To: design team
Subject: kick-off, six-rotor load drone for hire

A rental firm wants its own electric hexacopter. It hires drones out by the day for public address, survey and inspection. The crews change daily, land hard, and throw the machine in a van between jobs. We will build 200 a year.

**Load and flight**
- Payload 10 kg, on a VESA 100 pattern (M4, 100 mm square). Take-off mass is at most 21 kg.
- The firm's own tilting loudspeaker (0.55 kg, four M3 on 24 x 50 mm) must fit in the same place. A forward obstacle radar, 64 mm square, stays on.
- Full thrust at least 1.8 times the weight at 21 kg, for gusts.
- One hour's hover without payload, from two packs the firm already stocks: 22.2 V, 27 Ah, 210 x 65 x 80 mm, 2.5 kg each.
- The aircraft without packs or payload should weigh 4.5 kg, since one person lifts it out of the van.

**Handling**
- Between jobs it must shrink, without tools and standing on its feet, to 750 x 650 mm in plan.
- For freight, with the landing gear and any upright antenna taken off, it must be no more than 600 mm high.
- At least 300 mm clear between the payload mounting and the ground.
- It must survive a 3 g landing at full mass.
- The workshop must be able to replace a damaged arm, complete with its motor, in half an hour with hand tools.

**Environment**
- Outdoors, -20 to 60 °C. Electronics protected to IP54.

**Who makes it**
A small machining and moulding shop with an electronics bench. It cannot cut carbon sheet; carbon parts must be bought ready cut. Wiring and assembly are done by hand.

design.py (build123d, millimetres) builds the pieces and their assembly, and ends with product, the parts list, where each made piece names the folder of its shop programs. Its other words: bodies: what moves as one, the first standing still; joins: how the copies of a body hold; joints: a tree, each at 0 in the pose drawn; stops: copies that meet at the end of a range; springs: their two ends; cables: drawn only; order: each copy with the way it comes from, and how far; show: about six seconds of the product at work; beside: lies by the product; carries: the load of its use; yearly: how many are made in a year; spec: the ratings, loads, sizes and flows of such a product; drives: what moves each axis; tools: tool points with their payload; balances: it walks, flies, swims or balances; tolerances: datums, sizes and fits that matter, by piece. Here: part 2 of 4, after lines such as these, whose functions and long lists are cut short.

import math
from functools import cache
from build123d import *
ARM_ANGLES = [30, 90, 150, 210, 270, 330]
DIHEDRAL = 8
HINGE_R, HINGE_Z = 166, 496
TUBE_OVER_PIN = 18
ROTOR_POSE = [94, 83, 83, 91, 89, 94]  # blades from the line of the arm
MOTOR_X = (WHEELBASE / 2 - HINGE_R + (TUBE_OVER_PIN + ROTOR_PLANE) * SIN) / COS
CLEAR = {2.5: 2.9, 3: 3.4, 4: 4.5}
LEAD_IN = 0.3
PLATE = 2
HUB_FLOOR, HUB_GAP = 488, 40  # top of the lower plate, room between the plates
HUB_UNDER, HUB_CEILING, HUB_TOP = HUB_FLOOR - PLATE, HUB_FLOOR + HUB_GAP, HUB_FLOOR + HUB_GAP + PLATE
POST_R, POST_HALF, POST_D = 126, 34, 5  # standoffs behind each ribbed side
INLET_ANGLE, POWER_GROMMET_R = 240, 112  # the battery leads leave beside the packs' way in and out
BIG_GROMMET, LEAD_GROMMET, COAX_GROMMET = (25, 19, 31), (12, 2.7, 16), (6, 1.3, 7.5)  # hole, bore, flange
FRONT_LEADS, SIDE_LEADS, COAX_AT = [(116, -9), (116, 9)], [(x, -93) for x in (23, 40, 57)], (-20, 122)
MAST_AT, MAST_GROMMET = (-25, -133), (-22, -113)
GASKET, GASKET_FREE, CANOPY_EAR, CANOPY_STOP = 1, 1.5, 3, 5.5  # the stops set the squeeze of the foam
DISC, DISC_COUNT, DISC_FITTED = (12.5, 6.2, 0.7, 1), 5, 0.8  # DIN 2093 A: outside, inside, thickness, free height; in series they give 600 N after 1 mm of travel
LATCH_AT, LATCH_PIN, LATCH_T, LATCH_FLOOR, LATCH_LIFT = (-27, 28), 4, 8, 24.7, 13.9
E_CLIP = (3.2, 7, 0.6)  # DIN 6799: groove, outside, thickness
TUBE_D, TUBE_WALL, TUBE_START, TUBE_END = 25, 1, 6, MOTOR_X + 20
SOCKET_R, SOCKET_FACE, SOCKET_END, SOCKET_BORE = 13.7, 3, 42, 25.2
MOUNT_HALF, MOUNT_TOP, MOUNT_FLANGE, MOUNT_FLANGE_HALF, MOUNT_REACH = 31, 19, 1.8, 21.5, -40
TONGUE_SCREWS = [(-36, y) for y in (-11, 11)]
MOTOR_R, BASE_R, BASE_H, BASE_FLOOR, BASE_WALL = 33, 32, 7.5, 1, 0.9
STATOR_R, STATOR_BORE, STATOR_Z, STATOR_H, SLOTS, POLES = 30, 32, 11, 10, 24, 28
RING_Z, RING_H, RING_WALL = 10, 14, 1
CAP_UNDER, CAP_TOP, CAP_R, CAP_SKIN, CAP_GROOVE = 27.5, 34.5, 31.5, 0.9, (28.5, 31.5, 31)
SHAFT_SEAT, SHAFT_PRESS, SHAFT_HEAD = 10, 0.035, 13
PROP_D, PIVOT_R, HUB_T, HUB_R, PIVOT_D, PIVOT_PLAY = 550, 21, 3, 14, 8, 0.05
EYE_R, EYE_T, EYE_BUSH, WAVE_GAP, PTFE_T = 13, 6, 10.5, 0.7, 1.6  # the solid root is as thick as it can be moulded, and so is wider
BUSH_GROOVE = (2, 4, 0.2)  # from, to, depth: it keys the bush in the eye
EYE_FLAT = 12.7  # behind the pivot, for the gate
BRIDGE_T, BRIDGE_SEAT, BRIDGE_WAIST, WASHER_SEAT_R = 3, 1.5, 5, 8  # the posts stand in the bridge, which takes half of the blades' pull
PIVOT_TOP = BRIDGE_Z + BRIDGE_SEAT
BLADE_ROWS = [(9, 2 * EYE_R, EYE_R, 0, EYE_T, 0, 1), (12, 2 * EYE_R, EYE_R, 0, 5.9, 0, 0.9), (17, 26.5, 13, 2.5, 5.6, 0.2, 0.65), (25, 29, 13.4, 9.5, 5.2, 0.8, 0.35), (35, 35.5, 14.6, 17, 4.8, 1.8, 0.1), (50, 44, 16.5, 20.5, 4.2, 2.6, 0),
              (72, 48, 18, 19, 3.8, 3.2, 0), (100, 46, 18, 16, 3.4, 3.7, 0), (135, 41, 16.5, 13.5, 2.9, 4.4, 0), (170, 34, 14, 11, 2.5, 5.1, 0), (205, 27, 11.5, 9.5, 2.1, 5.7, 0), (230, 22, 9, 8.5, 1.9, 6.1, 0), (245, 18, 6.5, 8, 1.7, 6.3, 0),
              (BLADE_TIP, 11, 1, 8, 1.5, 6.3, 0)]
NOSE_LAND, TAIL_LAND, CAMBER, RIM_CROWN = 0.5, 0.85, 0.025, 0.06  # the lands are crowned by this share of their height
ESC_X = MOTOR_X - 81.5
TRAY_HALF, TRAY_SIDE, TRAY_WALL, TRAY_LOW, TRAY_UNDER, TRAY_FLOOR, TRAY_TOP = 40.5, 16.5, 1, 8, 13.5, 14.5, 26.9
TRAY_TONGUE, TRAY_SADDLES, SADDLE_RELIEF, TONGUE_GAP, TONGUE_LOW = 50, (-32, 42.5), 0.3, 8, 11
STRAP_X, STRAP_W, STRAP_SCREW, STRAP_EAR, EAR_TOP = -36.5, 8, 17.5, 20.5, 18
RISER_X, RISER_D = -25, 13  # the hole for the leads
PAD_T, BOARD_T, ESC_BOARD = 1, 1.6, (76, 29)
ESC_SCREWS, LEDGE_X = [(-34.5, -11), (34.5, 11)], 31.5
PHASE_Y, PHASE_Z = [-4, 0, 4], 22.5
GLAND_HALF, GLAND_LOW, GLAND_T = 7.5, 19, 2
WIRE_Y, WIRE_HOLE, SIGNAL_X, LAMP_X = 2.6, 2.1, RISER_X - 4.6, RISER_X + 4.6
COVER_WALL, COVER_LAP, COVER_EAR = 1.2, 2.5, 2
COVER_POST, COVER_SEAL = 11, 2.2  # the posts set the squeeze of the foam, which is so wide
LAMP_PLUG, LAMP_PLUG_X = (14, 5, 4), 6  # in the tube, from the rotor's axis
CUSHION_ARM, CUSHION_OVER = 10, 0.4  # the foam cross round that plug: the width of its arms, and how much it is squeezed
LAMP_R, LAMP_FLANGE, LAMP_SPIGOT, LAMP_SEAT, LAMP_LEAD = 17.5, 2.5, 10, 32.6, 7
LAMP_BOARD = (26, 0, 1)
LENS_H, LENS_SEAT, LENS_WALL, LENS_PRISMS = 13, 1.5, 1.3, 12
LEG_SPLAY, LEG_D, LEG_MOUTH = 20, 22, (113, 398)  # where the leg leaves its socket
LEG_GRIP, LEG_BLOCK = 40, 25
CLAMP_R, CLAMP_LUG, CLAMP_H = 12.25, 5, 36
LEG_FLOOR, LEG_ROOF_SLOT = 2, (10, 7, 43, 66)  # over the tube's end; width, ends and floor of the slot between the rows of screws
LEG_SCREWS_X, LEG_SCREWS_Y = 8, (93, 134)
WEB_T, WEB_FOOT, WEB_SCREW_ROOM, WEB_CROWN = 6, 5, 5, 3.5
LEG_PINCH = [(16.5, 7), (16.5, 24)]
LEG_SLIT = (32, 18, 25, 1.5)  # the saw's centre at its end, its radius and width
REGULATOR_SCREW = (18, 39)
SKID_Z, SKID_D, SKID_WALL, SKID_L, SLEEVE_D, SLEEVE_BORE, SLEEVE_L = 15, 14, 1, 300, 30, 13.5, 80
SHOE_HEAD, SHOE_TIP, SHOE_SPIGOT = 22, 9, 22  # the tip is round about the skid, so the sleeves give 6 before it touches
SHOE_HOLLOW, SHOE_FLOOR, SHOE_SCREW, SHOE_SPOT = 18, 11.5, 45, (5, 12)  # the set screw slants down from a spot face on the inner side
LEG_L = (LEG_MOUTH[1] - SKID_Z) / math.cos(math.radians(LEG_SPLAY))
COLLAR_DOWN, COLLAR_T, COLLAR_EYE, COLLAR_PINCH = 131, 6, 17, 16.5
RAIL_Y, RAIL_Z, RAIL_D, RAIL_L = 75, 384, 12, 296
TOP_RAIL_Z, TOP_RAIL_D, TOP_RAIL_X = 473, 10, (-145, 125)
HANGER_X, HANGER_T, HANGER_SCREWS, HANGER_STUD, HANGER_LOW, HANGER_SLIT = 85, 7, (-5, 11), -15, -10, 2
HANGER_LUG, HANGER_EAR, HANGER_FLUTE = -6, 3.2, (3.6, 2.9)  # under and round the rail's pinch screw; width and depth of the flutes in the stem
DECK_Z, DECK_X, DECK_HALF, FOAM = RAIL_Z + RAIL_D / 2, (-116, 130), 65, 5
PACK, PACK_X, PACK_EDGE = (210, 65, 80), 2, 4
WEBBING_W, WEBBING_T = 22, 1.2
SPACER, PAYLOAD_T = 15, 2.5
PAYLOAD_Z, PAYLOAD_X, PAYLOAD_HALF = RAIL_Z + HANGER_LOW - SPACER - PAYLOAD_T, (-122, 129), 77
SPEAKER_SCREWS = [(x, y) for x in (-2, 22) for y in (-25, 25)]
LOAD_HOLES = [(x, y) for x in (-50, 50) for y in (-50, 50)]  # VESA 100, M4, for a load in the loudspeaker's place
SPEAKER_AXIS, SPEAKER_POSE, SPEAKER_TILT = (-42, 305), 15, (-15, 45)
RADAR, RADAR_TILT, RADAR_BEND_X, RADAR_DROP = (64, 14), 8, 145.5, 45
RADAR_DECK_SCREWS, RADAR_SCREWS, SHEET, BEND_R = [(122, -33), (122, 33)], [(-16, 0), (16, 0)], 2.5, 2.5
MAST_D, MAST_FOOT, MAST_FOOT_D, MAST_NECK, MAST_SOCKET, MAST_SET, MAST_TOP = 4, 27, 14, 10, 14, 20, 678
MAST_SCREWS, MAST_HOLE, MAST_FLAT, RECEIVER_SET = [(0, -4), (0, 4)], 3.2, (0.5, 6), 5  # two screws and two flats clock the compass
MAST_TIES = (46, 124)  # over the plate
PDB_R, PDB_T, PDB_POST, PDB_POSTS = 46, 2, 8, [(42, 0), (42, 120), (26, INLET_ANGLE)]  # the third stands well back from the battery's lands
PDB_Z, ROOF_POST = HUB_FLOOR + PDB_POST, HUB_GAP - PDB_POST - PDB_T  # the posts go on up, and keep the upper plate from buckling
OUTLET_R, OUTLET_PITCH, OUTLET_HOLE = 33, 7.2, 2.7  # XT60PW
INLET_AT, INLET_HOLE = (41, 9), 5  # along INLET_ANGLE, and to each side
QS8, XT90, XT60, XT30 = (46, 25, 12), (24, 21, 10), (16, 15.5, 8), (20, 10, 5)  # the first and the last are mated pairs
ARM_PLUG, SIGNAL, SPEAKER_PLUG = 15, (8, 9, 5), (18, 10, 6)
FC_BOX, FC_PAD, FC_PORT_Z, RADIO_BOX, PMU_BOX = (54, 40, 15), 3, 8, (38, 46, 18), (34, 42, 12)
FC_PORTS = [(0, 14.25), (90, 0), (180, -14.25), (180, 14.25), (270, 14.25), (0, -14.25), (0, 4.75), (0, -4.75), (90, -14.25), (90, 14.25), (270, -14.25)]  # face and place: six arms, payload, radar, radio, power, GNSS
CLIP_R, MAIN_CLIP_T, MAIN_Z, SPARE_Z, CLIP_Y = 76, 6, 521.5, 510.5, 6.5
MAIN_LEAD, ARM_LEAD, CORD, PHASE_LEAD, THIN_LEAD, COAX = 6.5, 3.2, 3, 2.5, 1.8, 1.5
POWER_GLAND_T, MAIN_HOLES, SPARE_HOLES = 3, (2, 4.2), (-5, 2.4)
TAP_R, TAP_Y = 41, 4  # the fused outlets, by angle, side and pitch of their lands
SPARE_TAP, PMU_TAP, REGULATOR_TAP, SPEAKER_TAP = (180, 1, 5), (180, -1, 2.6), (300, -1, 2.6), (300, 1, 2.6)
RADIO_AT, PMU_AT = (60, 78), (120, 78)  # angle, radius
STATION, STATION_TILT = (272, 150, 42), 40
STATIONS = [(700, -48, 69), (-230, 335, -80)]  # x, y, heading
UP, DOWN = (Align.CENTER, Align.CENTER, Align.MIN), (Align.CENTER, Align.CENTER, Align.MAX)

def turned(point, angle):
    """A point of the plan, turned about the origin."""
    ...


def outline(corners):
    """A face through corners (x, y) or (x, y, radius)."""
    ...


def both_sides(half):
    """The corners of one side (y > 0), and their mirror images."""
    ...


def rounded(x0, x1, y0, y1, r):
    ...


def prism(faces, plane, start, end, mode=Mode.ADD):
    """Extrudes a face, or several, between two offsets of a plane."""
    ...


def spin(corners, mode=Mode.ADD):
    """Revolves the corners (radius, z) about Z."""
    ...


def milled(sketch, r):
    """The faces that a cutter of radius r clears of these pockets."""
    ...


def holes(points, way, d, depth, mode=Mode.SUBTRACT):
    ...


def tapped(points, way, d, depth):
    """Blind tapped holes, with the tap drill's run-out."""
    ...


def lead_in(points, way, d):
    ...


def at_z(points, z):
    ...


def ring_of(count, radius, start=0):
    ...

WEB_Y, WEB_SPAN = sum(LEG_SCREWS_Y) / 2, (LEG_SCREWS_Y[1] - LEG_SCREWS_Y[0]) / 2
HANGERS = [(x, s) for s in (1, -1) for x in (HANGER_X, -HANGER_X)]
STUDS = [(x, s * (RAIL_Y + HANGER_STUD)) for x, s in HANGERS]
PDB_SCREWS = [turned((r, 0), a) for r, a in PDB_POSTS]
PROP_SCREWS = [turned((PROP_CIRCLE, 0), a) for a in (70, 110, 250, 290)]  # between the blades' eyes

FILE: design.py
@cache
def make_stator_core():
    tooth = outline(both_sides([(STATOR_R - 0.15, 3), (STATOR_R - 1.2, 3), (STATOR_R - 1.6, 1.2), (STATOR_BORE / 2 + 2, 1.2)]))
    with BuildPart() as core:
        with BuildSketch():
            Circle(STATOR_BORE / 2 + 3)
            add([tooth.rotate(Axis.Z, 360 / SLOTS * k) for k in range(SLOTS)])
            Circle(STATOR_BORE / 2, mode=Mode.SUBTRACT)
        extrude(amount=STATOR_H)
    return core.part


@cache
def make_winding():
    inner, outer = STATOR_BORE / 2 + 3.3, STATOR_R - 2
    coil = outline(both_sides([(outer, 3.4), (inner, 2.3)]))
    with BuildPart() as winding:
        extrude([Pos(0, 0, -2.5) * coil.rotate(Axis.Z, 360 / SLOTS * k) for k in range(SLOTS)], STATOR_H + 5)
        with PolarLocations(0, SLOTS):
            with Locations((outer / 2 + 5, 0, 0)):
                Box(outer - 8, 2.4, STATOR_H, align=UP, mode=Mode.SUBTRACT)
        spin([(inner + 1, -3), (inner + 4, -3), (inner + 4, -2), (inner + 1, -2)])  # the links between the coils
    return winding.part


@cache
def make_magnet_set():
    back = MOTOR_R - RING_WALL - 0.025
    with BuildPart() as magnets:
        with BuildSketch():
            Circle(back - 0.2)
            Circle(STATOR_R + 0.35, mode=Mode.SUBTRACT)
            with PolarLocations(back - 1, POLES):
                Rectangle(3, 1.2, mode=Mode.SUBTRACT)
            add(Face(Wire.make_circle(back), [Wire.make_circle(back - 0.3)]))
        extrude(amount=STATOR_H + 1)
    return magnets.part


# ---------------------------------------------------------------- propeller

PIVOTS = [(PIVOT_R, 0), (-PIVOT_R, 0)]


@cache
def make_propeller_hub():
    with BuildPart() as hub:
        with BuildSketch():
            SlotCenterToCenter(2 * PIVOT_R, 2 * WASHER_SEAT_R)
            Circle(HUB_R)
        extrude(amount=HUB_T)
        fillet(hub.edges().filter_by(Axis.Z).filter_by(lambda e: 5 < abs(e.center().X) < HUB_R - 1), 8)
        holes(at_z(PIVOTS, HUB_T), (0, 0, 1), PIVOT_D - PIVOT_PLAY, PIVOT_TOP - HUB_T, Mode.ADD)
        chamfer(hub.edges().group_by(Axis.Z)[-1], LEAD_IN)
        holes(at_z(PIVOTS, 0), (0, 0, 1), 4, PIVOT_TOP)
        holes(at_z(PROP_SCREWS, 0), (0, 0, 1), CLEAR[3], HUB_T)
        holes([(0, 0, 0)], (0, 0, 1), SHAFT_HEAD + 0.1, HUB_T)
    return hub.part


@cache
def make_propeller_bridge():
    with BuildPart() as bridge:
        with BuildSketch():
            Rectangle(2 * PIVOT_R, BRIDGE_WAIST)
            with Locations(*PIVOTS):
                Circle(WASHER_SEAT_R)
        extrude(amount=BRIDGE_T)
        fillet(bridge.edges().filter_by(Axis.Z).filter_by(lambda e: abs(e.center().Y) > 2), 5)
        holes(at_z(PIVOTS, 0), (0, 0, 1), CLEAR[4], BRIDGE_T)
        holes(at_z(PIVOTS, 0), (0, 0, 1), PIVOT_D, BRIDGE_SEAT)
    return bridge.part


@cache
def make_blade_bush():
    low, high, depth = BUSH_GROOVE
    with BuildPart() as bush:
        spin([(PIVOT_D / 2, 0), (EYE_BUSH / 2, 0), (EYE_BUSH / 2, low), (EYE_BUSH / 2 - depth, low), (EYE_BUSH / 2 - depth, high), (EYE_BUSH / 2, high), (EYE_BUSH / 2, EYE_T), (PIVOT_D / 2, EYE_T)])
    return bush.part


def aerofoil(row, hand):
    """Points of a blade's section from nose to tail: on its back, its camber line and its face. Hand 1 runs toward +Y."""
    x, chord, nose, angle, thick, rise, square = row
    bend, lines = CAMBER * chord * min(angle / 15, 1), ([], [], [])
    for t in (0, 0.03, 0.1, 0.2, 0.35, 0.5, 0.7, 0.85, 1):
        land = (NOSE_LAND + (TAIL_LAND - NOSE_LAND) * t) * (1 - square) + thick * square
        half = land / 2 + (thick - 0.6) * (1 - square) / 2 * (math.sin(math.pi * t ** 0.62) ** 0.9 if 0 < t < 1 else 0)
        for line, s in zip(lines, (1, 0, -1)):
            y = nose - t * chord - abs(s) * RIM_CROWN * land * (1 - 2 * t)
            line.append(Vector(x, hand * y, EYE_T / 2 + rise + (nose - t * chord) * math.tan(math.radians(angle)) + 4 * bend * t * (1 - t) - bend + s * half))
    return lines


def blade(hand):
    """The eye runs on at its full width and thickness, and fairs into the aerofoil."""
    sections = []
    for row in BLADE_ROWS:
        back, camber, face = aerofoil(row, hand)
        curves = [Edge.make_spline(points, parameters=[k / 8 for k in range(9)]) for points in (back, face[::-1])]
        sections.append(Face(Wire([curves[0], Edge.make_three_point_arc(back[-1], camber[-1], face[-1]), curves[1], Edge.make_three_point_arc(face[0], camber[0], back[0])])))
    rim = EYE_R - RIM_CROWN * EYE_T
    with BuildSketch() as half:
        with BuildLine():
            ThreePointArc((rim, 0), (EYE_R, EYE_T / 2), (rim, EYE_T))
            Polyline((rim, EYE_T), (0, EYE_T), (0, 0), (rim, 0))
        make_face()
    with BuildPart() as part:
        prism([half.face(), half.face().mirror(Plane.YZ)], Plane.YZ, 0, BLADE_ROWS[0][0])
        revolve(Plane.YZ * half.face(), Axis.Z, 180)
        loft(sections)
        split(bisect_by=Plane.YZ.offset(-EYE_FLAT))
        holes([(0, 0, 0)], (0, 0, 1), PIVOT_D, EYE_T)
        add(make_blade_bush(), mode=Mode.SUBTRACT)
    return part.part


@cache
def make_blade_ccw():
    return blade(1)


@cache
def make_blade_cw():
    return blade(-1)


# ---------------------------------------------------------------- speed controller and lamp

STRAP_SCREWS = [(STRAP_X, s * STRAP_SCREW) for s in (1, -1)]
TRAY_TONGUE_SCREWS = [(x + MOTOR_X - ESC_X, y) for x, y in TONGUE_SCREWS]
BOARD_Z = TRAY_FLOOR + 0.8 * PAD_T  # the pad is squeezed by a fifth
COVER_Z = BOARD_Z + BOARD_T + COVER_POST


def tray_hollow():
    """Under the floor: a collar stays round the leads' hole, and a boss round the board's screw."""
    inside, collar, (x, y) = TRAY_SIDE - TRAY_WALL, RISER_D / 2 + 1.2, ESC_SCREWS[1]
    with BuildSketch() as hollow:
        add(rounded(*TRAY_SADDLES, -inside, inside, 0))
        add([rounded(-50, RISER_X + collar, -collar, collar, collar - 0.01), rounded(x - 2.4, 50, TONGUE_GAP, 20, 2.4)], mode=Mode.SUBTRACT)
    return milled(hollow.sketch, 3.2)


@cache
def make_controller_tray():
    inside, end, ear = TRAY_SIDE - TRAY_WALL, TRAY_HALF - TRAY_WALL, STRAP_X + STRAP_W / 2
    with BuildPart() as tray:
        prism(rounded(-TRAY_HALF, TRAY_HALF, -TRAY_SIDE, TRAY_SIDE, 4), Plane.XY, TRAY_LOW, TRAY_TOP)
        prism(outline(both_sides([(0, TRAY_SIDE), (ear, TRAY_SIDE, 3.2), (ear, STRAP_EAR), (-TRAY_HALF, STRAP_EAR, 2)])), Plane.XY, TRAY_LOW, EAR_TOP)
        prism(outline(both_sides([(TRAY_TONGUE, TRAY_SIDE, 3), (0, TRAY_SIDE)])), Plane.XY, TRAY_LOW, MOUNT_TOP - MOUNT_FLANGE)
        prism(rounded(-end, end, -inside, inside, 3.2), Plane.XY, BOARD_Z, TRAY_TOP, Mode.SUBTRACT)
        prism(rounded(-LEDGE_X, LEDGE_X, -inside, inside, 3.2), Plane.XY, TRAY_FLOOR, BOARD_Z, Mode.SUBTRACT)
        prism(tray_hollow(), Plane.XY, TRAY_LOW, TRAY_UNDER, Mode.SUBTRACT)
        prism(rounded(TRAY_HALF, 60, -TONGUE_GAP, TONGUE_GAP, 3.2), Plane.XY, TRAY_LOW, MOUNT_TOP - MOUNT_FLANGE, Mode.SUBTRACT)
        holes([(-TRAY_HALF, 0, 0)], (1, 0, 0), TUBE_D, TRAY_HALF)  # the saddle
        holes([(0, 0, 0)], (1, 0, 0), TUBE_D + 2 * SADDLE_RELIEF, TRAY_TONGUE)  # the outer end hangs from the motor mount
        prism(rounded(TRAY_HALF - 3, 60, -20, 20, 0), Plane.XY, TRAY_LOW, TONGUE_LOW, Mode.SUBTRACT)
        holes([(RISER_X, 0, TRAY_LOW)], (0, 0, 1), RISER_D, TRAY_FLOOR - TRAY_LOW)
        tapped(at_z(ESC_SCREWS, BOARD_Z), (0, 0, -1), 2.5, 5.2)
        tapped(at_z(STRAP_SCREWS, TRAY_LOW), (0, 0, 1), 2.5, 5.8)
        holes(at_z(TRAY_TONGUE_SCREWS, TRAY_LOW), (0, 0, 1), 3, MOUNT_TOP - MOUNT_FLANGE - TRAY_LOW)
        prism(rounded(0, TRAY_TONGUE, -GLAND_HALF, GLAND_HALF, 0), Plane.XY, GLAND_LOW, TRAY_TOP, Mode.SUBTRACT)
    return tray.part


def thermal_pad_corners():
    x, y, gap = LEDGE_X - 0.2, TRAY_SIDE - TRAY_WALL - 0.2, RISER_D / 2 + 0.5
    return both_sides([(x, y, 3), (-x, y, 3), (-x, gap, 1), (RISER_X + gap, gap, 5)])


@cache
def make_thermal_pad():
    with BuildPart() as pad:
        extrude(outline(thermal_pad_corners()), PAD_T)
    return pad.part


def gland(face, lead_holes, thickness=GLAND_T):
    """A soft wall that grips and seals the leads: its holes are an eighth smaller."""
    with BuildPart() as part:
        extrude(face, thickness)
        for centre, d in lead_holes:
            holes([(*centre, 0)], (0, 0, 1), round(0.88 * d, 1), thickness)
    return part.part


@cache
def make_phase_gland():
    return gland(rounded(GLAND_LOW - PHASE_Z, TRAY_TOP - PHASE_Z, -GLAND_HALF, GLAND_HALF, 0), [((0, y), PHASE_LEAD) for y in PHASE_Y])


@cache
def make_riser_gland():
    return gland(Face(Wire.make_circle(RISER_D / 2 - 0.025)), [((0, s * WIRE_Y), ARM_LEAD) for s in (1, -1)] + [((x - RISER_X, 0), THIN_LEAD) for x in (SIGNAL_X, LAMP_X)])


@cache
def make_controller_strap():
    r, top = TUBE_D / 2, TRAY_LOW - 1
    with BuildPart() as strap:
        with BuildSketch(Plane.YZ):
            Circle(SOCKET_R)
            add(rounded(-STRAP_EAR, STRAP_EAR, 1, top, 0))
            add(rounded(-SOCKET_R, SOCKET_R, 0, top, 0))
            add(rounded(-30, 30, top, 30, 0), mode=Mode.SUBTRACT)
            Circle(r, mode=Mode.SUBTRACT)
            add(rounded(-r, r, 0, top, 0), mode=Mode.SUBTRACT)
        extrude(amount=STRAP_W / 2, both=True)
        holes([(0, s * STRAP_SCREW, 1) for s in (1, -1)], (0, 0, 1), CLEAR[2.5], top)
    return strap.part


@cache
def make_controller_cover():
    x, y, w = TRAY_HALF + 0.1, TRAY_SIDE + 0.1, COVER_WALL

    def hood(levels, mode=Mode.ADD):
        loft([Pos(0, 0, z) * rounded(x0, x1, -half, half, r) for z, x0, x1, half, r in levels], ruled=True, mode=mode)

    def corners(low, wall):
        """The two corners that step down to the screws."""
        (x0, y0), r = ESC_SCREWS[1], 3 + wall
        step = Solid.make_loft([Pos(0, 0, z) * rounded(x0 - r - d, 2 * x, y0 - r - d, 2 * y, r + d).outer_wire() for z, d in ((low, 0), (16, 0.5))], ruled=True)
        return [step, step.rotate(Axis.Z, 180)]

    with BuildPart() as room:
        hood([(0, -x + w, x - w, y - w, 2.8), (4, -x + w + 0.1, x - w - 0.1, y - w - 0.1, 2.8), (11.5 - w, -33.2, 33.2, 10.8, 2)])
        hood([(9.5, -32.8, -2.9, 10.4, 2), (15 - w, -29.8, -6.7, 7.7, 1.2)])
        hood([(9.9, -8, 31, 7.8, 1.5), (12.2 - w, -8, 30, 7, 1.5)])
        add(corners(0, w), mode=Mode.SUBTRACT)
    with BuildPart() as cover:
        hood([(-COVER_LAP, -x - 1.2, x + 1.2, y + 1.2, 5.3), (0.8, -x - 1.1, x + 1.1, y + 1.1, 5.1), (4, -x - 0.1, x + 0.1, y + 0.1, 4.1), (11.5, -34, 34, 11.5, 3)])
        hood([(11, -34, -2, 11.3, 3), (15, -30.5, -6, 8.5, 2)])
        hood([(11, -6, 32, 8.5, 2), (12.2, -6, 30.5, 7.5, 2)])
        hood([(-COVER_LAP, -x - 0.1, x + 0.1, y + 0.1, 4.2), (0, -x, x, y, 4.1)], Mode.SUBTRACT)
        add([room.part, *corners(COVER_EAR, 0)], mode=Mode.SUBTRACT)  # the screws
        holes(at_z(ESC_SCREWS, 0), (0, 0, 1), CLEAR[2.5], COVER_EAR)
    return cover.part


@cache
def make_cover_gasket():
    with BuildPart() as gasket:
        for inset, mode in ((0, Mode.ADD), (COVER_SEAL, Mode.SUBTRACT)):
            extrude(rounded(inset - TRAY_HALF, TRAY_HALF - inset, inset - TRAY_SIDE, TRAY_SIDE - inset, 4 - inset), GASKET_FREE, mode=mode)
    return gasket.part


@cache
def make_controller_board():
    with BuildPart() as board:
        extrude(rounded(-ESC_BOARD[0] / 2, ESC_BOARD[0] / 2, -ESC_BOARD[1] / 2, ESC_BOARD[1] / 2, 2.5), BOARD_T)
        holes(at_z(ESC_SCREWS, 0), (0, 0, 1), 2.7, BOARD_T)
        holes([(RISER_X, s * WIRE_Y, 0) for s in (1, -1)], (0, 0, 1), WIRE_HOLE, BOARD_T)
    return board.part


LAMP_PROFILE = [(LAMP_LEAD / 2, 0), (TUBE_D / 2 - TUBE_WALL, 0), (TUBE_D / 2 - TUBE_WALL, -LAMP_SPIGOT), (TUBE_D / 2 - 0.15, -LAMP_SPIGOT), (TUBE_D / 2, -LAMP_SPIGOT + LEAD_IN), (TUBE_D / 2, 0), (LAMP_R, 0), (LAMP_R, LAMP_FLANGE),
                (LAMP_SEAT / 2, LAMP_FLANGE), (LAMP_SEAT / 2, LAMP_FLANGE - LENS_SEAT), (LAMP_LEAD / 2, LAMP_FLANGE - LENS_SEAT)]


@cache
def make_lamp_base():
    with BuildPart() as base:
        spin(LAMP_PROFILE)
    return base.part


@cache
def make_plug_cushion():  # holds the lamp's plug off the carbon, and lets water pass at its corners
    _, width, height = LAMP_PLUG
    with BuildPart() as cushion:
        with BuildSketch():
            Circle(TUBE_D / 2 - TUBE_WALL + CUSHION_OVER)
            with GridLocations(TUBE_D + CUSHION_ARM, TUBE_D + CUSHION_ARM, 2, 2):
                RectangleRounded(TUBE_D, TUBE_D, 2, mode=Mode.SUBTRACT)
            Rectangle(width - 0.05, height - 0.05, mode=Mode.SUBTRACT)
            with Locations((0, height / 2)):
                Rectangle(width / 3, 1, mode=Mode.SUBTRACT)
        extrude(amount=FOAM)
    return cushion.part


@cache
def make_lamp_board():
    return tube(*LAMP_BOARD)


@cache
def make_lamp_lens():
    seat, r, w = LAMP_SEAT / 2 - 0.1, LAMP_R - 0.2, LENS_WALL
    with BuildPart() as lens:
        spin([(seat - w + 0.2, 0), (seat, 0), (seat, LENS_SEAT), (r, LENS_SEAT), (r - 0.4, 8.5, 4), (9, LENS_H - 1, 6), (5.5, LENS_H - 1), (5, LENS_H), (0, LENS_H), (0, LENS_H - 1 - w), (8.7, LENS_H - 1 - w, 4.5), (seat - w, 7.4, 2.5)])
        prismatic = Plane.XZ * outline([(7, LENS_H - w - 0.5), (7.1, 9.2), (seat - w + 0.6, 6), (seat - w + 0.6, 7.8), (9, LENS_H - w - 0.5)])
        rib = extrude(prismatic, 0.6, both=True, mode=Mode.PRIVATE)  # ribs inside spread the light
        with PolarLocations(0, LENS_PRISMS):
            add(rib)
    return lens.part


# ---------------------------------------------------------------- landing gear


def on_leg(y, z, *radius):
    """A point of the legs' plane, from the mouth of the leg socket: across the leg and up it."""
    return *turned((y - LEG_MOUTH[0], z - LEG_MOUTH[1]), -LEG_SPLAY), *radius


LEG_UP = Vector(0, *turned((0, 1), -LEG_SPLAY))
LEG_FIXINGS = [(x, *on_leg(y, HUB_UNDER)) for x in (-LEG_SCREWS_X, LEG_SCREWS_X) for y in LEG_SCREWS_Y]


@cache
def make_leg_socket():
    half, (inner, outer) = LEG_BLOCK / 2, LEG_SCREWS_Y
    side = [(-half, 0, 1), (20, 0, 2), (20, 25, 10), on_leg(outer + 4, HUB_UNDER - 11, 10), on_leg(outer + 4, HUB_UNDER), on_leg(inner - 5, HUB_UNDER), (-half, LEG_GRIP + 3, 20)]
    floor, roof, boss = LEG_GRIP + LEG_FLOOR, HUB_UNDER - 2, HUB_UNDER - 9.5
    window = [on_leg(inner - 2.8, boss, 4.2), on_leg(inner + 3.5, boss, 2), on_leg(inner + 4.5, roof, 4.2), on_leg(outer - 5, roof, 4.2), on_leg(outer - 3, boss, 3), on_leg(outer - 1, boss - 5, 12), (28, floor, 7), (-10.5, floor, 7)]
    (y, z, r, width), (gap, near, far, low) = LEG_SLIT, LEG_ROOF_SLOT
    with BuildSketch() as clamp:
        Circle(CLAMP_R)
        add(rounded(-CLAMP_LUG, CLAMP_LUG, 0, 40, 0))
        fillet(clamp.vertices().filter_by(lambda v: 5 < v.Y < CLAMP_R), 4.2)
    with BuildPart() as socket:
        prism(outline(side), Plane.YZ, -half, half)
        prism(rounded(-30, 30, -30, 40, 0) - clamp.face(), Plane.XY, 0, CLAMP_H, Mode.SUBTRACT)
        prism(outline(window), Plane.YZ, -half, half, Mode.SUBTRACT)
        holes([(0, 0, 0)], (0, 0, 1), LEG_D + 0.05, LEG_GRIP)
        lead_in([(0, 0, 0)], (0, 0, 1), LEG_D + 0.05)
        prism(rounded(-gap / 2, gap / 2, near, far, 4.2), Plane.XY, low, 100, Mode.SUBTRACT)
        prism(rounded(y - r, y + r + 1, -2 * r, z + r, r), Plane.YZ, -width / 2, width / 2, Mode.SUBTRACT)
        holes([(0, *p) for p in LEG_PINCH], (1, 0, 0), CLEAR[3], half)
        holes([(0, *p) for p in LEG_PINCH], (-1, 0, 0), 3, half)
        tapped([(-half, *REGULATOR_SCREW)], (1, 0, 0), 3, 7)
        tapped(LEG_FIXINGS, -LEG_UP, 3, 7)
    return socket.part


@cache
def make_leg_web():  # stands over a leg socket and leads its moment into both plates
    toe, ankle = WEB_SPAN + 4, WEB_SPAN - WEB_SCREW_ROOM
    half = [(toe, 0), (toe, WEB_FOOT), (ankle, WEB_FOOT, 2.1), (WEB_CROWN, HUB_GAP)]
    with BuildPart() as web:
        prism(outline([*half, *((-c[0], *c[1:]) for c in reversed(half))]), Plane.YZ, -WEB_T / 2, WEB_T / 2)
        prism(outline([(ankle - 2, 3, 3.2), (0, HUB_GAP, 3.2), (2 - ankle, 3, 3.2)]), Plane.YZ, -WEB_T, WEB_T, Mode.SUBTRACT)
        holes([(0, s * WEB_SPAN, 0) for s in (1, -1)], (0, 0, 1), CLEAR[3], WEB_FOOT)
        holes([(0, 0, HUB_GAP)], (0, 0, -1), 3, HUB_GAP / 2)
    return web.part


LEG_TUBE_L = LEG_GRIP + LEG_L - SHOE_HEAD
SHOE_PROFILE = [(0, -SHOE_TIP), (LEG_D / 2, -SHOE_TIP), (LEG_D / 2, SHOE_HEAD), (LEG_D / 2 - TUBE_WALL - 0.1, SHOE_HEAD), (LEG_D / 2 - TUBE_WALL - 0.1, SHOE_HEAD + SHOE_SPIGOT - 0.5),
                (LEG_D / 2 - TUBE_WALL - 0.6, SHOE_HEAD + SHOE_SPIGOT), (SHOE_HOLLOW / 2, SHOE_HEAD + SHOE_SPIGOT), (SHOE_HOLLOW / 2, SHOE_FLOOR), (0, SHOE_FLOOR)]
SHOE_SCREW_WAY = Vector(0, *turned((0, 1), SHOE_SCREW))


@cache
def make_leg_tube():
    return tube(LEG_D, LEG_D - 2 * TUBE_WALL, LEG_TUBE_L)


@cache
def make_skid_tee():
    with BuildPart() as tee:
        spin(SHOE_PROFILE)
        with BuildSketch(Plane.YZ):
            with BuildLine():
                nose = CenterArc((0, 0), SHOE_TIP, 190, 160)
                Polyline(nose @ 1, nose @ 1 + (nose % 1) * 60, nose @ 0 - (nose % 0) * 60, nose @ 0)
            make_face()
        extrude(amount=LEG_D, both=True, mode=Mode.INTERSECT)
        holes([(-LEG_D, 0, 0)], (1, 0, 0), SKID_D + 0.05, 2 * LEG_D)
        holes([(0, 0, 0)], SHOE_SCREW_WAY, 4, LEG_D)
        holes([SHOE_SCREW_WAY * SHOE_SPOT[1]], SHOE_SCREW_WAY, SHOE_SPOT[0], LEG_D)
    return tee.part


@cache
def make_skid():
    return tube(SKID_D, SKID_D - 2 * SKID_WALL, SKID_L)


@cache
def make_skid_sleeve():
    return tube(SLEEVE_D, SLEEVE_BORE, SLEEVE_L)


@cache
def make_aerial_collar():
    r = LEG_D / 2
    with BuildPart() as collar:
        with BuildSketch():
            Circle(r + 2.5)
            SlotCenterPoint((0, COLLAR_EYE / 2), (0, COLLAR_EYE), 9)
            add(rounded(-5, 5, -COLLAR_PINCH - 3.5, 0, 1))
        extrude(amount=COLLAR_T)
        fillet(collar.edges().filter_by(Axis.Z).filter_by(lambda e: r < abs(e.center().Y) < r + 2.5 and abs(e.center().X) > 1), 1.2)
        holes([(0, 0, 0)], (0, 0, 1), LEG_D + 0.05, COLLAR_T)
        holes([(0, COLLAR_EYE, 0)], (0, 0, 1), 5, COLLAR_T)
        prism(rounded(-HANGER_SLIT / 2, HANGER_SLIT / 2, -30, 0, 0), Plane.XY, 0, COLLAR_T, Mode.SUBTRACT)
        holes([(0, -COLLAR_PINCH, COLLAR_T / 2)], (1, 0, 0), CLEAR[3], 5)
        holes([(0, -COLLAR_PINCH, COLLAR_T / 2)], (-1, 0, 0), 3, 5)
    return collar.part


# ---------------------------------------------------------------- rack

HANGER_EYE, HANGER_TOP = TOP_RAIL_Z - RAIL_Z, HUB_UNDER - RAIL_Z


def hanger_flute():
    return rounded(-HANGER_FLUTE[0] / 2, HANGER_FLUTE[0] / 2, 9, HANGER_EYE - 8, 1.7)


@cache
def make_hanger():
    shelf, eye, top, (inner, outer) = RAIL_D / 2, HANGER_EYE, HANGER_TOP, HANGER_SCREWS
    stem, depth = 3, HANGER_FLUTE[1]
    side = [(HANGER_STUD - 4, HANGER_LOW, 1), (HANGER_STUD + 4, HANGER_LOW), (-7, -8, 4), (4, -8, 4), (7, HANGER_LUG, 3.2), (outer + HANGER_EAR, HANGER_LUG, 1), (outer + HANGER_EAR, shelf, 1), (6.5, shelf, 3.2), (stem, 10, 5), (stem, eye - 10, 5), (6.5, eye - 6, 3.2),
            (outer + HANGER_EAR, eye - 6, 1), (outer + HANGER_EAR, top, 0.5), (outer - HANGER_EAR, top), (outer - HANGER_EAR, eye + 7, 3.2), (inner + 3, eye + 7, 3.2), (inner + 3, top), (inner - 3, top, 0.5), (inner - 3, eye - 4, 4), (-stem, eye - 10, 6),
            (-stem, 10, 5), (-7, shelf, 3.2), (HANGER_STUD - 4, shelf)]
    with BuildPart() as hanger:
        prism(outline(side), Plane.YZ, -HANGER_T / 2, HANGER_T / 2)
        for s in (1, -1):
            prism(hanger_flute(), Plane.YZ, s * HANGER_T / 2, s * (HANGER_T / 2 - depth), Mode.SUBTRACT)
        for z, d in ((0, RAIL_D), (eye, TOP_RAIL_D)):
            holes([(-HANGER_T, 0, z)], (1, 0, 0), d + 0.05, 2 * HANGER_T)
            prism(rounded(0, 30, z - HANGER_SLIT / 2, z + HANGER_SLIT / 2, 0), Plane.YZ, -HANGER_T, HANGER_T, Mode.SUBTRACT)
        tapped([(0, inner, top)], (0, 0, -1), 3, 6.8)
        holes([(0, outer, eye)], (0, 0, 1), CLEAR[3], top - eye)
        holes([(0, outer, eye)], (0, 0, -1), 3, 6)
        holes([(0, outer, 0)], (0, 0, -1), CLEAR[3], -HANGER_LOW)
        holes([(0, outer, 0)], (0, 0, 1), 3, shelf)
        holes([(0, HANGER_STUD, HANGER_LOW)], (0, 0, 1), 4, shelf - HANGER_LOW)
    return hanger.part


PACK_ENDS = (PACK_X - PACK[0] / 2, PACK_X + PACK[0] / 2)


def deck_windows():  # between the straps
    return [rounded(s * 9, s * (HANGER_X - 12), t * 9, t * (DECK_HALF - 12), 8) for s in (1, -1) for t in (1, -1)]

@cache
def make_battery_tray():
    with BuildPart() as tray:
        extrude(outline(both_sides([(DECK_X[1], DECK_HALF, 6), (-HANGER_X - 8, DECK_HALF, 6), (DECK_X[0], 25, 6)])), PLATE)
        prism(deck_windows() + [rounded(HANGER_X + 4, PACK_ENDS[1] + 5, s * 21, s * (DECK_HALF - 12), 6) for s in (1, -1)], Plane.XY, 0, PLATE, Mode.SUBTRACT)
        for x0 in (PACK_ENDS[0] - 5, PACK_ENDS[1]):  # slots for the strap
            extrude(rounded(x0, x0 + 5, -WEBBING_W / 2 - 3, WEBBING_W / 2 + 3, 2.2), PLATE, mode=Mode.SUBTRACT)
        holes(at_z(STUDS, 0), (0, 0, 1), CLEAR[4], PLATE)
        holes(at_z(RADAR_DECK_SCREWS, 0), (0, 0, 1), CLEAR[3], PLATE)
    return tray.part


@cache
def make_battery_pad():
    with BuildPart() as pad:
        extrude(rounded(-HANGER_X + 5, HANGER_X - 5, -DECK_HALF + 2, DECK_HALF - 2, 6), FOAM)
        prism(deck_windows(), Plane.XY, 0, FOAM, Mode.SUBTRACT)
    return pad.part


@cache
def make_payload_plate():
    back, front = PAYLOAD_X[0] + 7, PAYLOAD_X[1] - 7
    with BuildPart() as plate:
        extrude(rounded(*PAYLOAD_X, -PAYLOAD_HALF, PAYLOAD_HALF, 16), PAYLOAD_T)
        for x0, x1, half in ((back, -11, 42), (-3, 23, 17), (31, front, 42)):
            extrude(rounded(x0, x1, -half, half, 7), PAYLOAD_T, mode=Mode.SUBTRACT)
        prism([rounded(x0, x1, s * 48, s * (PAYLOAD_HALF - 7), 9) for x0, x1 in ((back, -HANGER_X - 9), (HANGER_X + 9, front)) for s in (1, -1)], Plane.XY, 0, PAYLOAD_T, Mode.SUBTRACT)
        holes(at_z(STUDS + LOAD_HOLES, 0), (0, 0, 1), CLEAR[4], PAYLOAD_T)
        holes(at_z(SPEAKER_SCREWS, 0), (0, 0, 1), CLEAR[3], PAYLOAD_T)
    return plate.part


# the radar's seat, from the start of the bracket's bend
RADAR_SEAT = Pos(0, 0, -BEND_R) * Rot(0, -RADAR_TILT, 0) * Pos(BEND_R + SHEET, 0, -RADAR_DROP)
RADAR_LEG = [(0, 24), (-7, 24), (-16, 40, 4), (-31, 40, 4)]
RADAR_FLANGE = RADAR_DROP + 9
RADAR_WINDOWS = (-24, -8, 17, 6), (9, RADAR_FLANGE - 6, 11, 6)  # in the foot, and behind the radar: from, to (both from the bend), half width, corner


@cache
def make_radar_bracket():
    half, flange = RADAR_LEG[0][1], Plane(RADAR_SEAT * Plane.YZ.location)
    with BuildPart() as bracket:
        extrude(outline(both_sides(RADAR_LEG)), SHEET)
        revolve(Plane.YZ * rounded(-half, half, 0, SHEET, 0), Axis((0, 0, -BEND_R), (0, 1, 0)), 90 - RADAR_TILT)
        prism(outline([(-half, RADAR_DROP), (-half, RADAR_DROP - RADAR_FLANGE, 4), (half, RADAR_DROP - RADAR_FLANGE, 4), (half, RADAR_DROP)]), flange, -SHEET, 0)
        (x0, x1, y, r), (near, far, side, corner) = RADAR_WINDOWS
        prism(rounded(x0, x1, -y, y, r), Plane.XY, 0, SHEET, Mode.SUBTRACT)
        prism(rounded(-side, side, RADAR_DROP - far, RADAR_DROP - near, corner), flange, -SHEET, 0, Mode.SUBTRACT)
        holes([(x - RADAR_BEND_X, y, 0) for x, y in RADAR_DECK_SCREWS], (0, 0, 1), CLEAR[3], SHEET)
        holes([flange.from_local_coords(p) for p in RADAR_SCREWS], -flange.z_dir, CLEAR[3], SHEET)
    return bracket.part


# ---------------------------------------------------------------- mast and distribution board

MAST_PROFILE = [(0, 0), (MAST_FOOT_D / 2, 0), (MAST_FOOT_D / 2, 9), (MAST_NECK / 2, 16), (MAST_NECK / 2, MAST_FOOT - 1), (MAST_NECK / 2 - 1, MAST_FOOT), (0, MAST_FOOT)]
MAST_L = MAST_TOP - (HUB_TOP + MAST_FOOT - MAST_SOCKET)
MAST_FLATS = [MAST_SET - MAST_FOOT + MAST_SOCKET, MAST_L - RECEIVER_SET]


@cache
def make_mast_foot():
    with BuildPart() as foot:
        spin(MAST_PROFILE)
        tapped(at_z(MAST_SCREWS, 0), (0, 0, 1), 3, 7)
        holes([(0, 0, MAST_FOOT)], (0, 0, -1), MAST_D + 0.1, MAST_SOCKET)
        holes([(0, 0, MAST_SET)], (0, -1, 0), 3, MAST_FOOT_D)
    return foot.part


@cache
def make_mast():
    depth, length = MAST_FLAT
    with BuildPart() as mast:
        Cylinder(MAST_D / 2, MAST_L, align=UP)
        with Locations(*[(0, -MAST_D / 2, z) for z in MAST_FLATS]):
            Box(MAST_D, 2 * depth, length, mode=Mode.SUBTRACT)
    return mast.part


def tap_lands(tap):
    """The live and the return land of a fused outlet."""
    angle, side, pitch = tap
    return [turned((r, side * TAP_Y), angle) for r in (TAP_R, TAP_R + pitch)]


INLET_LANDS = [turned((INLET_AT[0], s * INLET_AT[1]), INLET_ANGLE) for s in (-1, 1)]  # plus, minus


@cache
def make_distribution_board():
    with BuildPart() as board:
        extrude(outline([(*p, 4) for p in ring_of(6, PDB_R / math.cos(math.radians(30)))]), PDB_T)
        holes(at_z(PDB_SCREWS, 0), (0, 0, 1), 3.2, PDB_T)
        holes([(*turned((OUTLET_R - 1, s * OUTLET_PITCH / 2), a), 0) for a in ARM_ANGLES for s in (1, -1)], (0, 0, 1), OUTLET_HOLE, PDB_T)
        holes(at_z(tap_lands(SPARE_TAP), 0), (0, 0, 1), WIRE_HOLE, PDB_T)
        holes(at_z(INLET_LANDS, 0), (0, 0, 1), INLET_HOLE, PDB_T)
    return board.part


MAIN_CLIP_HALF, MAIN_CLIP_FOOT, MAIN_CLIP_TOP = 10.5, 4.5, MAIN_Z - HUB_FLOOR + 5.5
MAIN_CLIP_SEATS = [(MAIN_Z - HUB_FLOOR, 6, 5), (SPARE_Z - HUB_FLOOR, 2.9, 2)]  # z, seat, mouth


@cache
def make_main_clip():  # the battery and payload leads snap in, and it takes the pull on their plugs
    half = [(MAIN_CLIP_FOOT, 0), (MAIN_CLIP_HALF, MAIN_CLIP_SEATS[1][0] - 4, 3), (MAIN_CLIP_HALF, MAIN_CLIP_TOP, 1)]
    with BuildPart() as clip:
        prism(outline([*half, *((-c[0], *c[1:]) for c in reversed(half))]), Plane.YZ, -MAIN_CLIP_T / 2, MAIN_CLIP_T / 2)
        for z, seat, mouth in MAIN_CLIP_SEATS:
            holes([(-MAIN_CLIP_T, s * CLIP_Y, z) for s in (1, -1)], (1, 0, 0), seat, 2 * MAIN_CLIP_T)
            prism([rounded(s * CLIP_Y, s * 20, z - mouth / 2, z + mouth / 2, 0) for s in (1, -1)], Plane.YZ, -MAIN_CLIP_T, MAIN_CLIP_T, Mode.SUBTRACT)
        tapped([(0, 0, 0)], (0, 0, 1), 3, 7)
    return clip.part


@cache
def make_power_gland():
    return gland(Face(Wire.make_circle(BIG_GROMMET[1] / 2 + 0.3)), [((x, s * y), d) for (x, y), d in ((MAIN_HOLES, MAIN_LEAD), (SPARE_HOLES, ARM_LEAD)) for s in (1, -1)], POWER_GLAND_T)


# ---------------------------------------------------------------- bought parts


def tube(outside, bore, length):
    with BuildPart() as part:
        Cylinder(outside / 2, length, align=UP)
        if bore:
            Cylinder(bore / 2, length, align=UP, mode=Mode.SUBTRACT)
    return part.part


def revolved(corners):
    with BuildPart() as part:
        spin(corners)
    return part.part


def block(length, width, height, r):
    with BuildPart() as part:
        extrude(rounded(-length / 2, length / 2, -width / 2, width / 2, r), height)
        chamfer(part.edges().group_by(Axis.Z)[-1], min(r, height) / 4)
    return part.part


@cache
def make_screw(standard, d, length):
    """ISO 7380 button, ISO 4762 cap and ISO 4026 set screws."""
    r, tip = d / 2, 0.12 * d
    head = {"ISO7380": [(0.95 * d, 0), (0.95 * d, 0.08 * d), (0.75 * d, 0.55 * d, 0.9 * d * 0.5), (0, 0.55 * d)], "ISO4762": [(0.75 * d + 0.5 if d > 2.5 else 2.25, 0), (0.75 * d + 0.5 if d > 2.5 else 2.25, 0.9 * d), (0.8 * d, d), (0, d)], "ISO4026": [(0, 0)]}[standard]
    with BuildPart() as screw:
        spin([(0, -length), (r - tip, -length), (r, tip - length), (r, 0), *head])
        with BuildSketch(Plane.XY.offset(head[-1][1])):
            RegularPolygon({"ISO7380": 0.32, "ISO4762": 0.41, "ISO4026": 0.25}[standard] * d, 6, major_radius=False)
        extrude(amount=-0.35 * d, mode=Mode.SUBTRACT)
    return screw.part


@cache
def make_nut(flats, d, height, collar=0):
    with BuildPart() as nut:
        with BuildSketch():
            RegularPolygon(flats / 2, 6, major_radius=False)
        extrude(amount=height)
        if collar:
            Cylinder(flats / 2 - 0.15, collar, align=UP)
        Cylinder(d / 2, max(height, collar), align=UP, mode=Mode.SUBTRACT)
    return nut.part


@cache
def make_rivet():
    """As set through the socket's wall and the tube's."""
    grip = SOCKET_R - TUBE_D / 2 + TUBE_WALL + 0.15
    return revolved([(1, 1.3), (2.4, 1.1), (3.35, 0.45), (3.35, 0), (1.6, 0), (1.6, -grip), (2.3, -grip - 0.5), (2.3, -grip - 1.6), (1.6, -grip - 3), (0, -grip - 3), (0, 0.4), (1, 0.4)])


@cache
def make_e_clip():
    groove, outside, thick = E_CLIP
    with BuildPart() as clip:
        with BuildSketch():
            Circle(outside / 2)
            Circle(groove / 2, mode=Mode.SUBTRACT)
            add(outline(both_sides([(x * groove, y * groove) for x, y in ((1.5, 0.6), (0.275, 0.42), (0, 0.42))])), mode=Mode.SUBTRACT)
        extrude(amount=thick)
    return clip.part


@cache
def make_disc_spring():
    """At its free height."""
    outside, inside, thick, free = DISC
    return revolved([(outside / 2, 0), (outside / 2, thick), (inside / 2, free), (inside / 2, free - thick)])


@cache
def make_wave_washer(inside, outside, free, thick=0.2):
    """At its free height."""
    rise = (free - thick) / 2
    rims = [Edge.make_spline([(*turned((d / 2, 0), a), rise * (1 + math.cos(math.radians(3 * a)))) for a in range(0, 360, 15)], periodic=True) for d in (inside, outside)]
    with BuildPart() as washer:
        add(Solid.extrude(Face.make_surface_from_curves(*rims), (0, 0, thick)))
    return washer.part


@cache
def make_cable_clip():
    height = PDB_POST + PDB_T + XT60[2] / 2
    with BuildPart() as clip:
        extrude(rounded(-4, 4, -7, 7, 1), 1.5)
        prism(outline(both_sides([(1.5, 2), (height - 6, 2), (height - 3, 6.5, 1), (height + 3, 6.5, 2)])).rotate(Axis.Z, 90), Plane.YZ, -1.5, 1.5)
        holes([(-1.5, s * OUTLET_PITCH / 2, height) for s in (1, -1)], (1, 0, 0), ARM_LEAD, 3)
        with Locations(*[(0, s * OUTLET_PITCH / 2, height) for s in (1, -1)]):
            Box(3, 0.7 * ARM_LEAD, 3, align=UP, mode=Mode.SUBTRACT)
    return clip.part


@cache
def make_standoff(length):
    with BuildPart() as post:
        with BuildSketch():
            RegularPolygon(2.75, 6, major_radius=False) if length < HUB_GAP else Circle(POST_D / 2)
        extrude(amount=length)
        holes([(0, 0, length)], (0, 0, -1), 3, min(length, 10))
        holes([(0, 0, 0)], (0, 0, 1), 3, min(length, 10))
    return post.part


STUD, POST_THREAD = 6, 7


@cache
def make_post(d, length):
    """A hexagon standoff with a stud."""
    with BuildPart() as post:
        with BuildSketch():
            RegularPolygon(d - 0.25, 6, major_radius=False)
        extrude(amount=length)
        holes([(0, 0, 0)], (0, 0, -1), d, STUD, Mode.ADD)
        holes([(0, 0, length)], (0, 0, -1), d, POST_THREAD)
    return post.part


TIE_REACH = (MAST_D + CORD) / 2


@cache
def make_cable_tie():
    """Round the mast and the lead on its +X side."""
    with BuildPart() as tie:
        for grow, mode in ((1, Mode.ADD), (0, Mode.SUBTRACT)):
            with BuildSketch() as loop:
                Circle(MAST_D / 2 + grow)
                with Locations((TIE_REACH, 0)):
                    Circle(CORD / 2 + grow)
                add(rounded(0, TIE_REACH, -CORD / 2 - grow, CORD / 2 + grow, 0))
            extrude(loop.sketch, 1.25, both=True, mode=mode)
        with Locations((-MAST_D / 2 - 2.5, 0, 0)):
            Box(4, 4.5, 4.5)
    return tie.part


@cache
def make_grommet(hole, bore, flange):
    """The panel lies under z = 0."""
    with BuildPart() as grommet:
        with Locations((0, 0, 1), (0, 0, -PLATE - 1)):
            Cylinder(flange / 2, 2)
        fillet(grommet.edges(), 0.8)
        Cylinder(hole / 2, PLATE, align=DOWN)
        holes([(0, 0, 2)], (0, 0, -1), bore, PLATE + 4)
        fillet(grommet.edges().filter_by(GeomType.CIRCLE).filter_by(lambda e: abs(e.radius - bore / 2) < 0.01), 0.4)
    return grommet.part


@cache
def make_pack():
    with BuildPart() as pack:
        Box(*PACK, align=UP)
        fillet(pack.edges(), PACK_EDGE)
    return pack.part


def webbing(plane, corners):
    """A closed strap; corners(t) gives its outline at t outside what it holds."""
    with BuildPart() as strap:
        prism(outline(corners(WEBBING_T)), plane, -WEBBING_W / 2, WEBBING_W / 2)
        prism(outline(corners(0)), plane, -WEBBING_W / 2, WEBBING_W / 2, Mode.SUBTRACT)
    return strap.part


@cache
def make_long_strap():
    (x0, x1), top = PACK_ENDS, PLATE + FOAM + PACK[2]
    return webbing(Plane.XZ, lambda t: [(x0 - t, -t, t), (x1 + t, -t, t), (x1 + t, top + t, PACK_EDGE + t), (x0 - t, top + t, PACK_EDGE + t)])


@cache
def make_cross_strap():
    """It passes over the long strap."""
    top, over = PLATE + FOAM + PACK[2], WEBBING_W / 2 + 0.5

    def corners(t):
        half = [(over, -WEBBING_T - t), (over + 8, -t), (PACK[1] + t, -t, t), (PACK[1] + t, top + t, PACK_EDGE + t), (over + 8, top + t), (over, top + WEBBING_T + t)]
        return [*half, *((-c[0], *c[1:]) for c in reversed(half))]

    return webbing(Plane.YZ, corners)


@cache
def make_power_plug(length, width, height, nose=0):
    """An XT plug along X: keyed by two bevels, with ribs to grip. A nose stands out toward -X; a negative one is the socket for it."""
    keyed = lambda w, h: outline(both_sides([(w, h, 0.8), (2.2 - w, h), (-w, h - 2.2)]))
    with BuildPart() as plug:
        prism(keyed(width / 2, height / 2), Plane.YZ, -length / 2, length / 2)
        if nose > 0:
            prism(keyed(width / 2 - 0.98, height / 2 - 0.98), Plane.YZ, -length / 2 - nose, 0)
        elif nose:
            prism(keyed(width / 2 - 1, height / 2 - 1), Plane.YZ, length / 2 + nose, length / 2, Mode.SUBTRACT)
        else:
            with Locations(*[(x * length / 7, 0, s * height / 2) for x in (-2, -1, 1, 2) for s in (1, -1)]):
                Box(length / 14, width / 2, 0.8, mode=Mode.SUBTRACT)
    return plug.part


def make_signal_plug(length, width, height):
    """A small plug along X, keyed by a rib on top."""
    with BuildPart() as plug:
        Box(length, width, height)
        with Locations((0, 0, height / 2)):
            Box(length, width / 3, 1)
    return plug.part


FC_SOCKETS = [Rot(0, 0, a) * Pos(FC_BOX[a % 180 > 0] / 2, y, FC_PORT_Z) for a, y in FC_PORTS]


@cache
def make_flight_controller():
    case, plug = block(*FC_BOX, 1), make_signal_plug(*SIGNAL)
    with BuildPart() as unit:
        add(case)
        add([socket * plug for socket in FC_SOCKETS], mode=Mode.SUBTRACT)
    return unit.part


@cache
def make_receiver():
    bore = MAST_D / 2 + 0.05
    with BuildPart() as receiver:
        spin([(bore, -9), (5.5, -9), (5.5, 0), (26, 0), (31, 4, 4), (31, 11, 4), (22, 13.4), (22, 12.8), (21, 12.8), (21, 13.6), (12, 14), (0, 14), (0, 0), (bore, 0)])
        holes([(0, 0, -RECEIVER_SET)], (0, -1, 0), 3, 6)
    return receiver.part


@cache
def make_regulator():
    """Its tab lies on x = 0, with the screw at the origin."""
    with BuildPart() as unit:
        prism(rounded(-13, 13, 5, 25, 2), Plane.YZ, 0, 58)
        prism(rounded(-5, 5, -4.5, 8, 3), Plane.YZ, 0, 2)
        with Locations(*[(30, y, 25) for y in range(-9, 10, 3)]):
            Box(46, 1.5, 5, mode=Mode.SUBTRACT)
        holes([(0, 0, 0)], (1, 0, 0), CLEAR[3], 2)
    return unit.part


@cache
def make_radar():
    side, depth = RADAR
    with BuildPart() as radar:
        prism(rounded(-side / 2, side / 2, -side / 2, side / 2, 3), Plane.YZ, 0, depth)
        prism(rounded(-side / 2 + 3, side / 2 - 3, -side / 2 + 3, side / 2 - 3, 4), Plane.YZ, depth - 1, depth, Mode.SUBTRACT)
        holes([(0, *p) for p in RADAR_SCREWS], (1, 0, 0), 3, 8)
    return radar.part


@cache
def make_radar_window():
    half = RADAR[0] / 2 - 3
    with BuildPart() as window:
        prism(rounded(-half, half, -half, half, 4), Plane.YZ, RADAR[1] - 1, RADAR[1] + 0.3)
    return window.part


YOKE_HALF = 37


@cache
def make_speaker_base():
    x, drop = SPEAKER_AXIS[0], SPEAKER_AXIS[1] - PAYLOAD_Z
    with BuildPart() as base:
        loft([Pos(0, 0, z) * rounded(-10, far, -half, half, 8) for z, far, half in ((0, 30, 44), (-40, 30, 44), (-70, 22, 34))], ruled=True)
        for s in (1, -1):
            prism(outline([(5, -8), (5, -58), (x - 17, drop - 21, 16), (x - 17, drop + 10, 16), (-15, -8, 6)]), Plane.XZ, s * (YOKE_HALF + 0.3), s * (YOKE_HALF + 6.5))
        holes([(x, -50, drop)], (0, 1, 0), 12.1, 100)
        holes(at_z(SPEAKER_SCREWS, 0), (0, 0, -1), 3, 8)
    return base.part


# from the tilt axis: half width, top, bottom, crown of the top
HORN_ROWS = [(-18, 34, 21, -22, 0), (-32, 38, 27, -26, 2), (-55, 52, 33, -29, 6), (-85, 61, 35, -30, 10), (-120, 64, 31, -30, 13), (-160, 65, 24, -30, 12)]


@cache
def make_speaker_horn():
    def section(x, half, top, low, crown, wall=0):
        return Plane.YZ.offset(x) * outline([(half - wall, low + wall, 8), (half - wall, top - wall, 9), (0, top + crown + 1 - wall, 1.6 * half), (wall - half, top - wall, 9), (wall - half, low + wall, 8)])

    with BuildPart() as horn:
        loft([section(*row) for row in HORN_ROWS])
        extrude(section(HORN_ROWS[2][0] - 2, *HORN_ROWS[2][1:], -1.5), 6, dir=(1, 0, 0))  # the band where the bell meets the driver's case
        prism(Face(Wire.make_circle(29)), Plane.XZ, -YOKE_HALF, YOKE_HALF)
        holes([(0, -YOKE_HALF - 6, 0)], (0, 1, 0), 12, 2 * YOKE_HALF + 12, Mode.ADD)
        loft([section(HORN_ROWS[-1][0] - 1, *HORN_ROWS[-1][1:], 3), section(-70, 30, 16, -16, 2)], mode=Mode.SUBTRACT)
        with Locations(Plane((-70, 0, 0), z_dir=(-1, 0, 0))):
            Cone(13, 8, 60, align=UP)
    return horn.part


STATION_SCREEN, STATION_PROP = (156, 94, 68), 85
STATION_STICKS = [(s * 108, 91) for s in (1, -1)]
STATION_KEYS = [(s * x, y) for s in (1, -1) for x, y in ((112, 27), (93, 49))]
STATION_SWITCHES, STATION_THUMB = [(s * x, 131) for s in (1, -1) for x in (97, 117)], (-113, 50)


@cache
def make_station():
    """Its lower back edge lies on X; tilted about that, it stands on its wire prop."""
    length, width, high = STATION
    wide, deep, y = STATION_SCREEN
    prop = STATION_PROP * math.tan(math.radians(STATION_TILT)) - 2 / math.cos(math.radians(STATION_TILT))
    with BuildPart() as case:
        extrude(rounded(3 - length / 2, length / 2 - 3, 0, width - 3, 14), high)
        fillet(case.edges().group_by(Axis.Z)[-1], 3)
        prism([rounded(x, x + 36, v, v + 32, 14) for x in (-length / 2, length / 2 - 36) for v in (-3, width - 32)], Plane.XY, 10, high - 3)  # corner bumpers
        prism(rounded(-wide / 2 - 3, wide / 2 + 3, y - deep / 2 - 3, y + deep / 2 + 3, 4), Plane.XY, high, high + 1.5)
        prism(rounded(-wide / 2, wide / 2, y - deep / 2, y + deep / 2, 1), Plane.XY, high - 1, high + 1.5, Mode.SUBTRACT)
        prism([rounded(x - 5.5, x + 5.5, 8, 12, 0) for x in range(-45, 46, 18)], Plane.XY, high, high + 1.5)
        holes([(s * 48, 135, high) for s in (1, -1)], (0, 0, 1), 10, 8, Mode.ADD)
        holes(at_z(STATION_SWITCHES, high), (0, 0, 1), 5, 15, Mode.ADD)
        for d, height in ((20, 1.5), (10, 5)):
            holes([(*STATION_THUMB, high)], (0, 0, 1), d, height, Mode.ADD)
        holes([(s * 82, width - 6, 28) for s in (1, -1)], (0, 1, 0), 9, 38, Mode.ADD)
        holes([(84, width + 27, 28)], (-0.85, 0.53, 0), 7.5, 130, Mode.ADD)
        holes([(-84, width + 27, 28)], (0.8, 0.3, 0.5), 7.5, 75, Mode.ADD)
        holes([(s * 50, STATION_PROP, 0) for s in (1, -1)], (0, 0, -1), 3, prop, Mode.ADD)
        holes([(-53, STATION_PROP, -prop)], (1, 0, 0), 4, 106, Mode.ADD)
    return case.part


# ---------------------------------------------------------------- places

TO_X, TO_Y, TO_MINUS_Y, FLIP = Rot(0, 90, 0), Rot(-90, 0, 0), Rot(90, 0, 0), Rot(180, 0, 0)  # where a piece's +Z goes
SIDES = (TO_Y, TO_MINUS_Y)
CORNERS = [Rot(0, 0, a) * Pos(HINGE_R, 0, HINGE_Z) for a in ARM_ANGLES]
LATCHES = [c * Pos(LATCH_AT[0], 0, LATCH_AT[1]) for c in CORNERS]
ARMS = [c * Rot(0, -DIHEDRAL, 0) * Pos(0, 0, TUBE_OVER_PIN) for c in CORNERS]
ESCS = [a * Pos(ESC_X, 0, 0) for a in ARMS]
PODS = [a * Pos(MOTOR_X, 0, 0) for a in ARMS]
LAMPS = [p * Pos(MOUNT_HALF, 0, 0) * TO_X for p in PODS]
MOTORS = [p * Pos(0, 0, MOUNT_TOP) for p in PODS]
ROTORS = [m * Rot(0, 0, angle) for m, angle in zip(MOTORS, ROTOR_POSE)]
PROPS = [r * Pos(0, 0, CAP_TOP) for r in ROTORS]
BLADES = [p * Rot(0, 0, a) * Pos(PIVOT_R, 0, HUB_T + WAVE_GAP) for p in PROPS for a in (0, 180)]
HANDS = [-1, 1, -1, 1, -1, 1]  # 1: anticlockwise from above
LEGS = [Rot(0, 0, a) * Pos(0, *LEG_MOUTH) * Rot(LEG_SPLAY, 0, 0) for a in (0, 180)]
TEES = [leg * Pos(0, 0, -LEG_L) for leg in LEGS]
COLLARS = [leg * Pos(0, 0, -COLLAR_DOWN) for leg in LEGS]
HANGER_PLACES = [Pos(x, s * RAIL_Y, RAIL_Z) * Rot(0, 0, 90 - 90 * s) for x, s in HANGERS]
RADAR_FOOT = Pos(RADAR_BEND_X, 0, DECK_Z + PLATE)
RADAR_PLACE = RADAR_FOOT * RADAR_SEAT
REGULATOR = Pos((LEGS[1] * Pos(-LEG_BLOCK / 2, *REGULATOR_SCREW)).position)
MAST = Pos(*MAST_AT, HUB_TOP)
RADIO, PMU = (Rot(0, 0, a) * Pos(r, 0, HUB_FLOOR) for a, r in (RADIO_AT, PMU_AT))
OUTLETS = [Rot(0, 0, a) * Pos(OUTLET_R, 0, PDB_Z + PDB_T) for a in ARM_ANGLES]
STATION_PLACES = [Pos(x, y, 0) * Rot(0, 0, a) * Rot(STATION_TILT, 0, 0) for x, y, a in STATIONS]
INLET = Rot(0, 0, INLET_ANGLE)
# The supply side of a plug is its +X end, but the main plug's is its -X end, and the plus pole lies toward its +Y
MAIN_PLUG = INLET * Pos(156, 0, 448) * Rot(0, 0, 180) * Rot(0, -20, 0)
PACK_PLUGS = [INLET * Pos(*p) * Rot(0, 0, 180) * Rot(0, -40, 0) for p in ((164, -44, 349), (194, 16, 320))]
SPARE_PLUG, LOW_VOLTAGE_PLUG = Pos(-178, -165, 406) * Rot(0, 0, 40) * Rot(0, -15, 0), Pos(8, -98, 320) * Rot(0, -90, 0)
HANGING = Rot(0, 0, 90) * Rot(0, -90, 0)
REGULATOR_PLUG, *SPEAKER_PLUGS = (Pos(*p, z) * HANGING for p, z in zip(SIDE_LEADS, (452, 316, 316)))
SIGNAL_PLUG = Pos(105, 84, 249) * HANGING
FC = Pos(0, 0, HUB_TOP + FC_PAD)
TIES = [MAST * Pos(0, 0, z) * Rot(0, 0, a) for z, a in zip(MAST_TIES, (130, 210))]
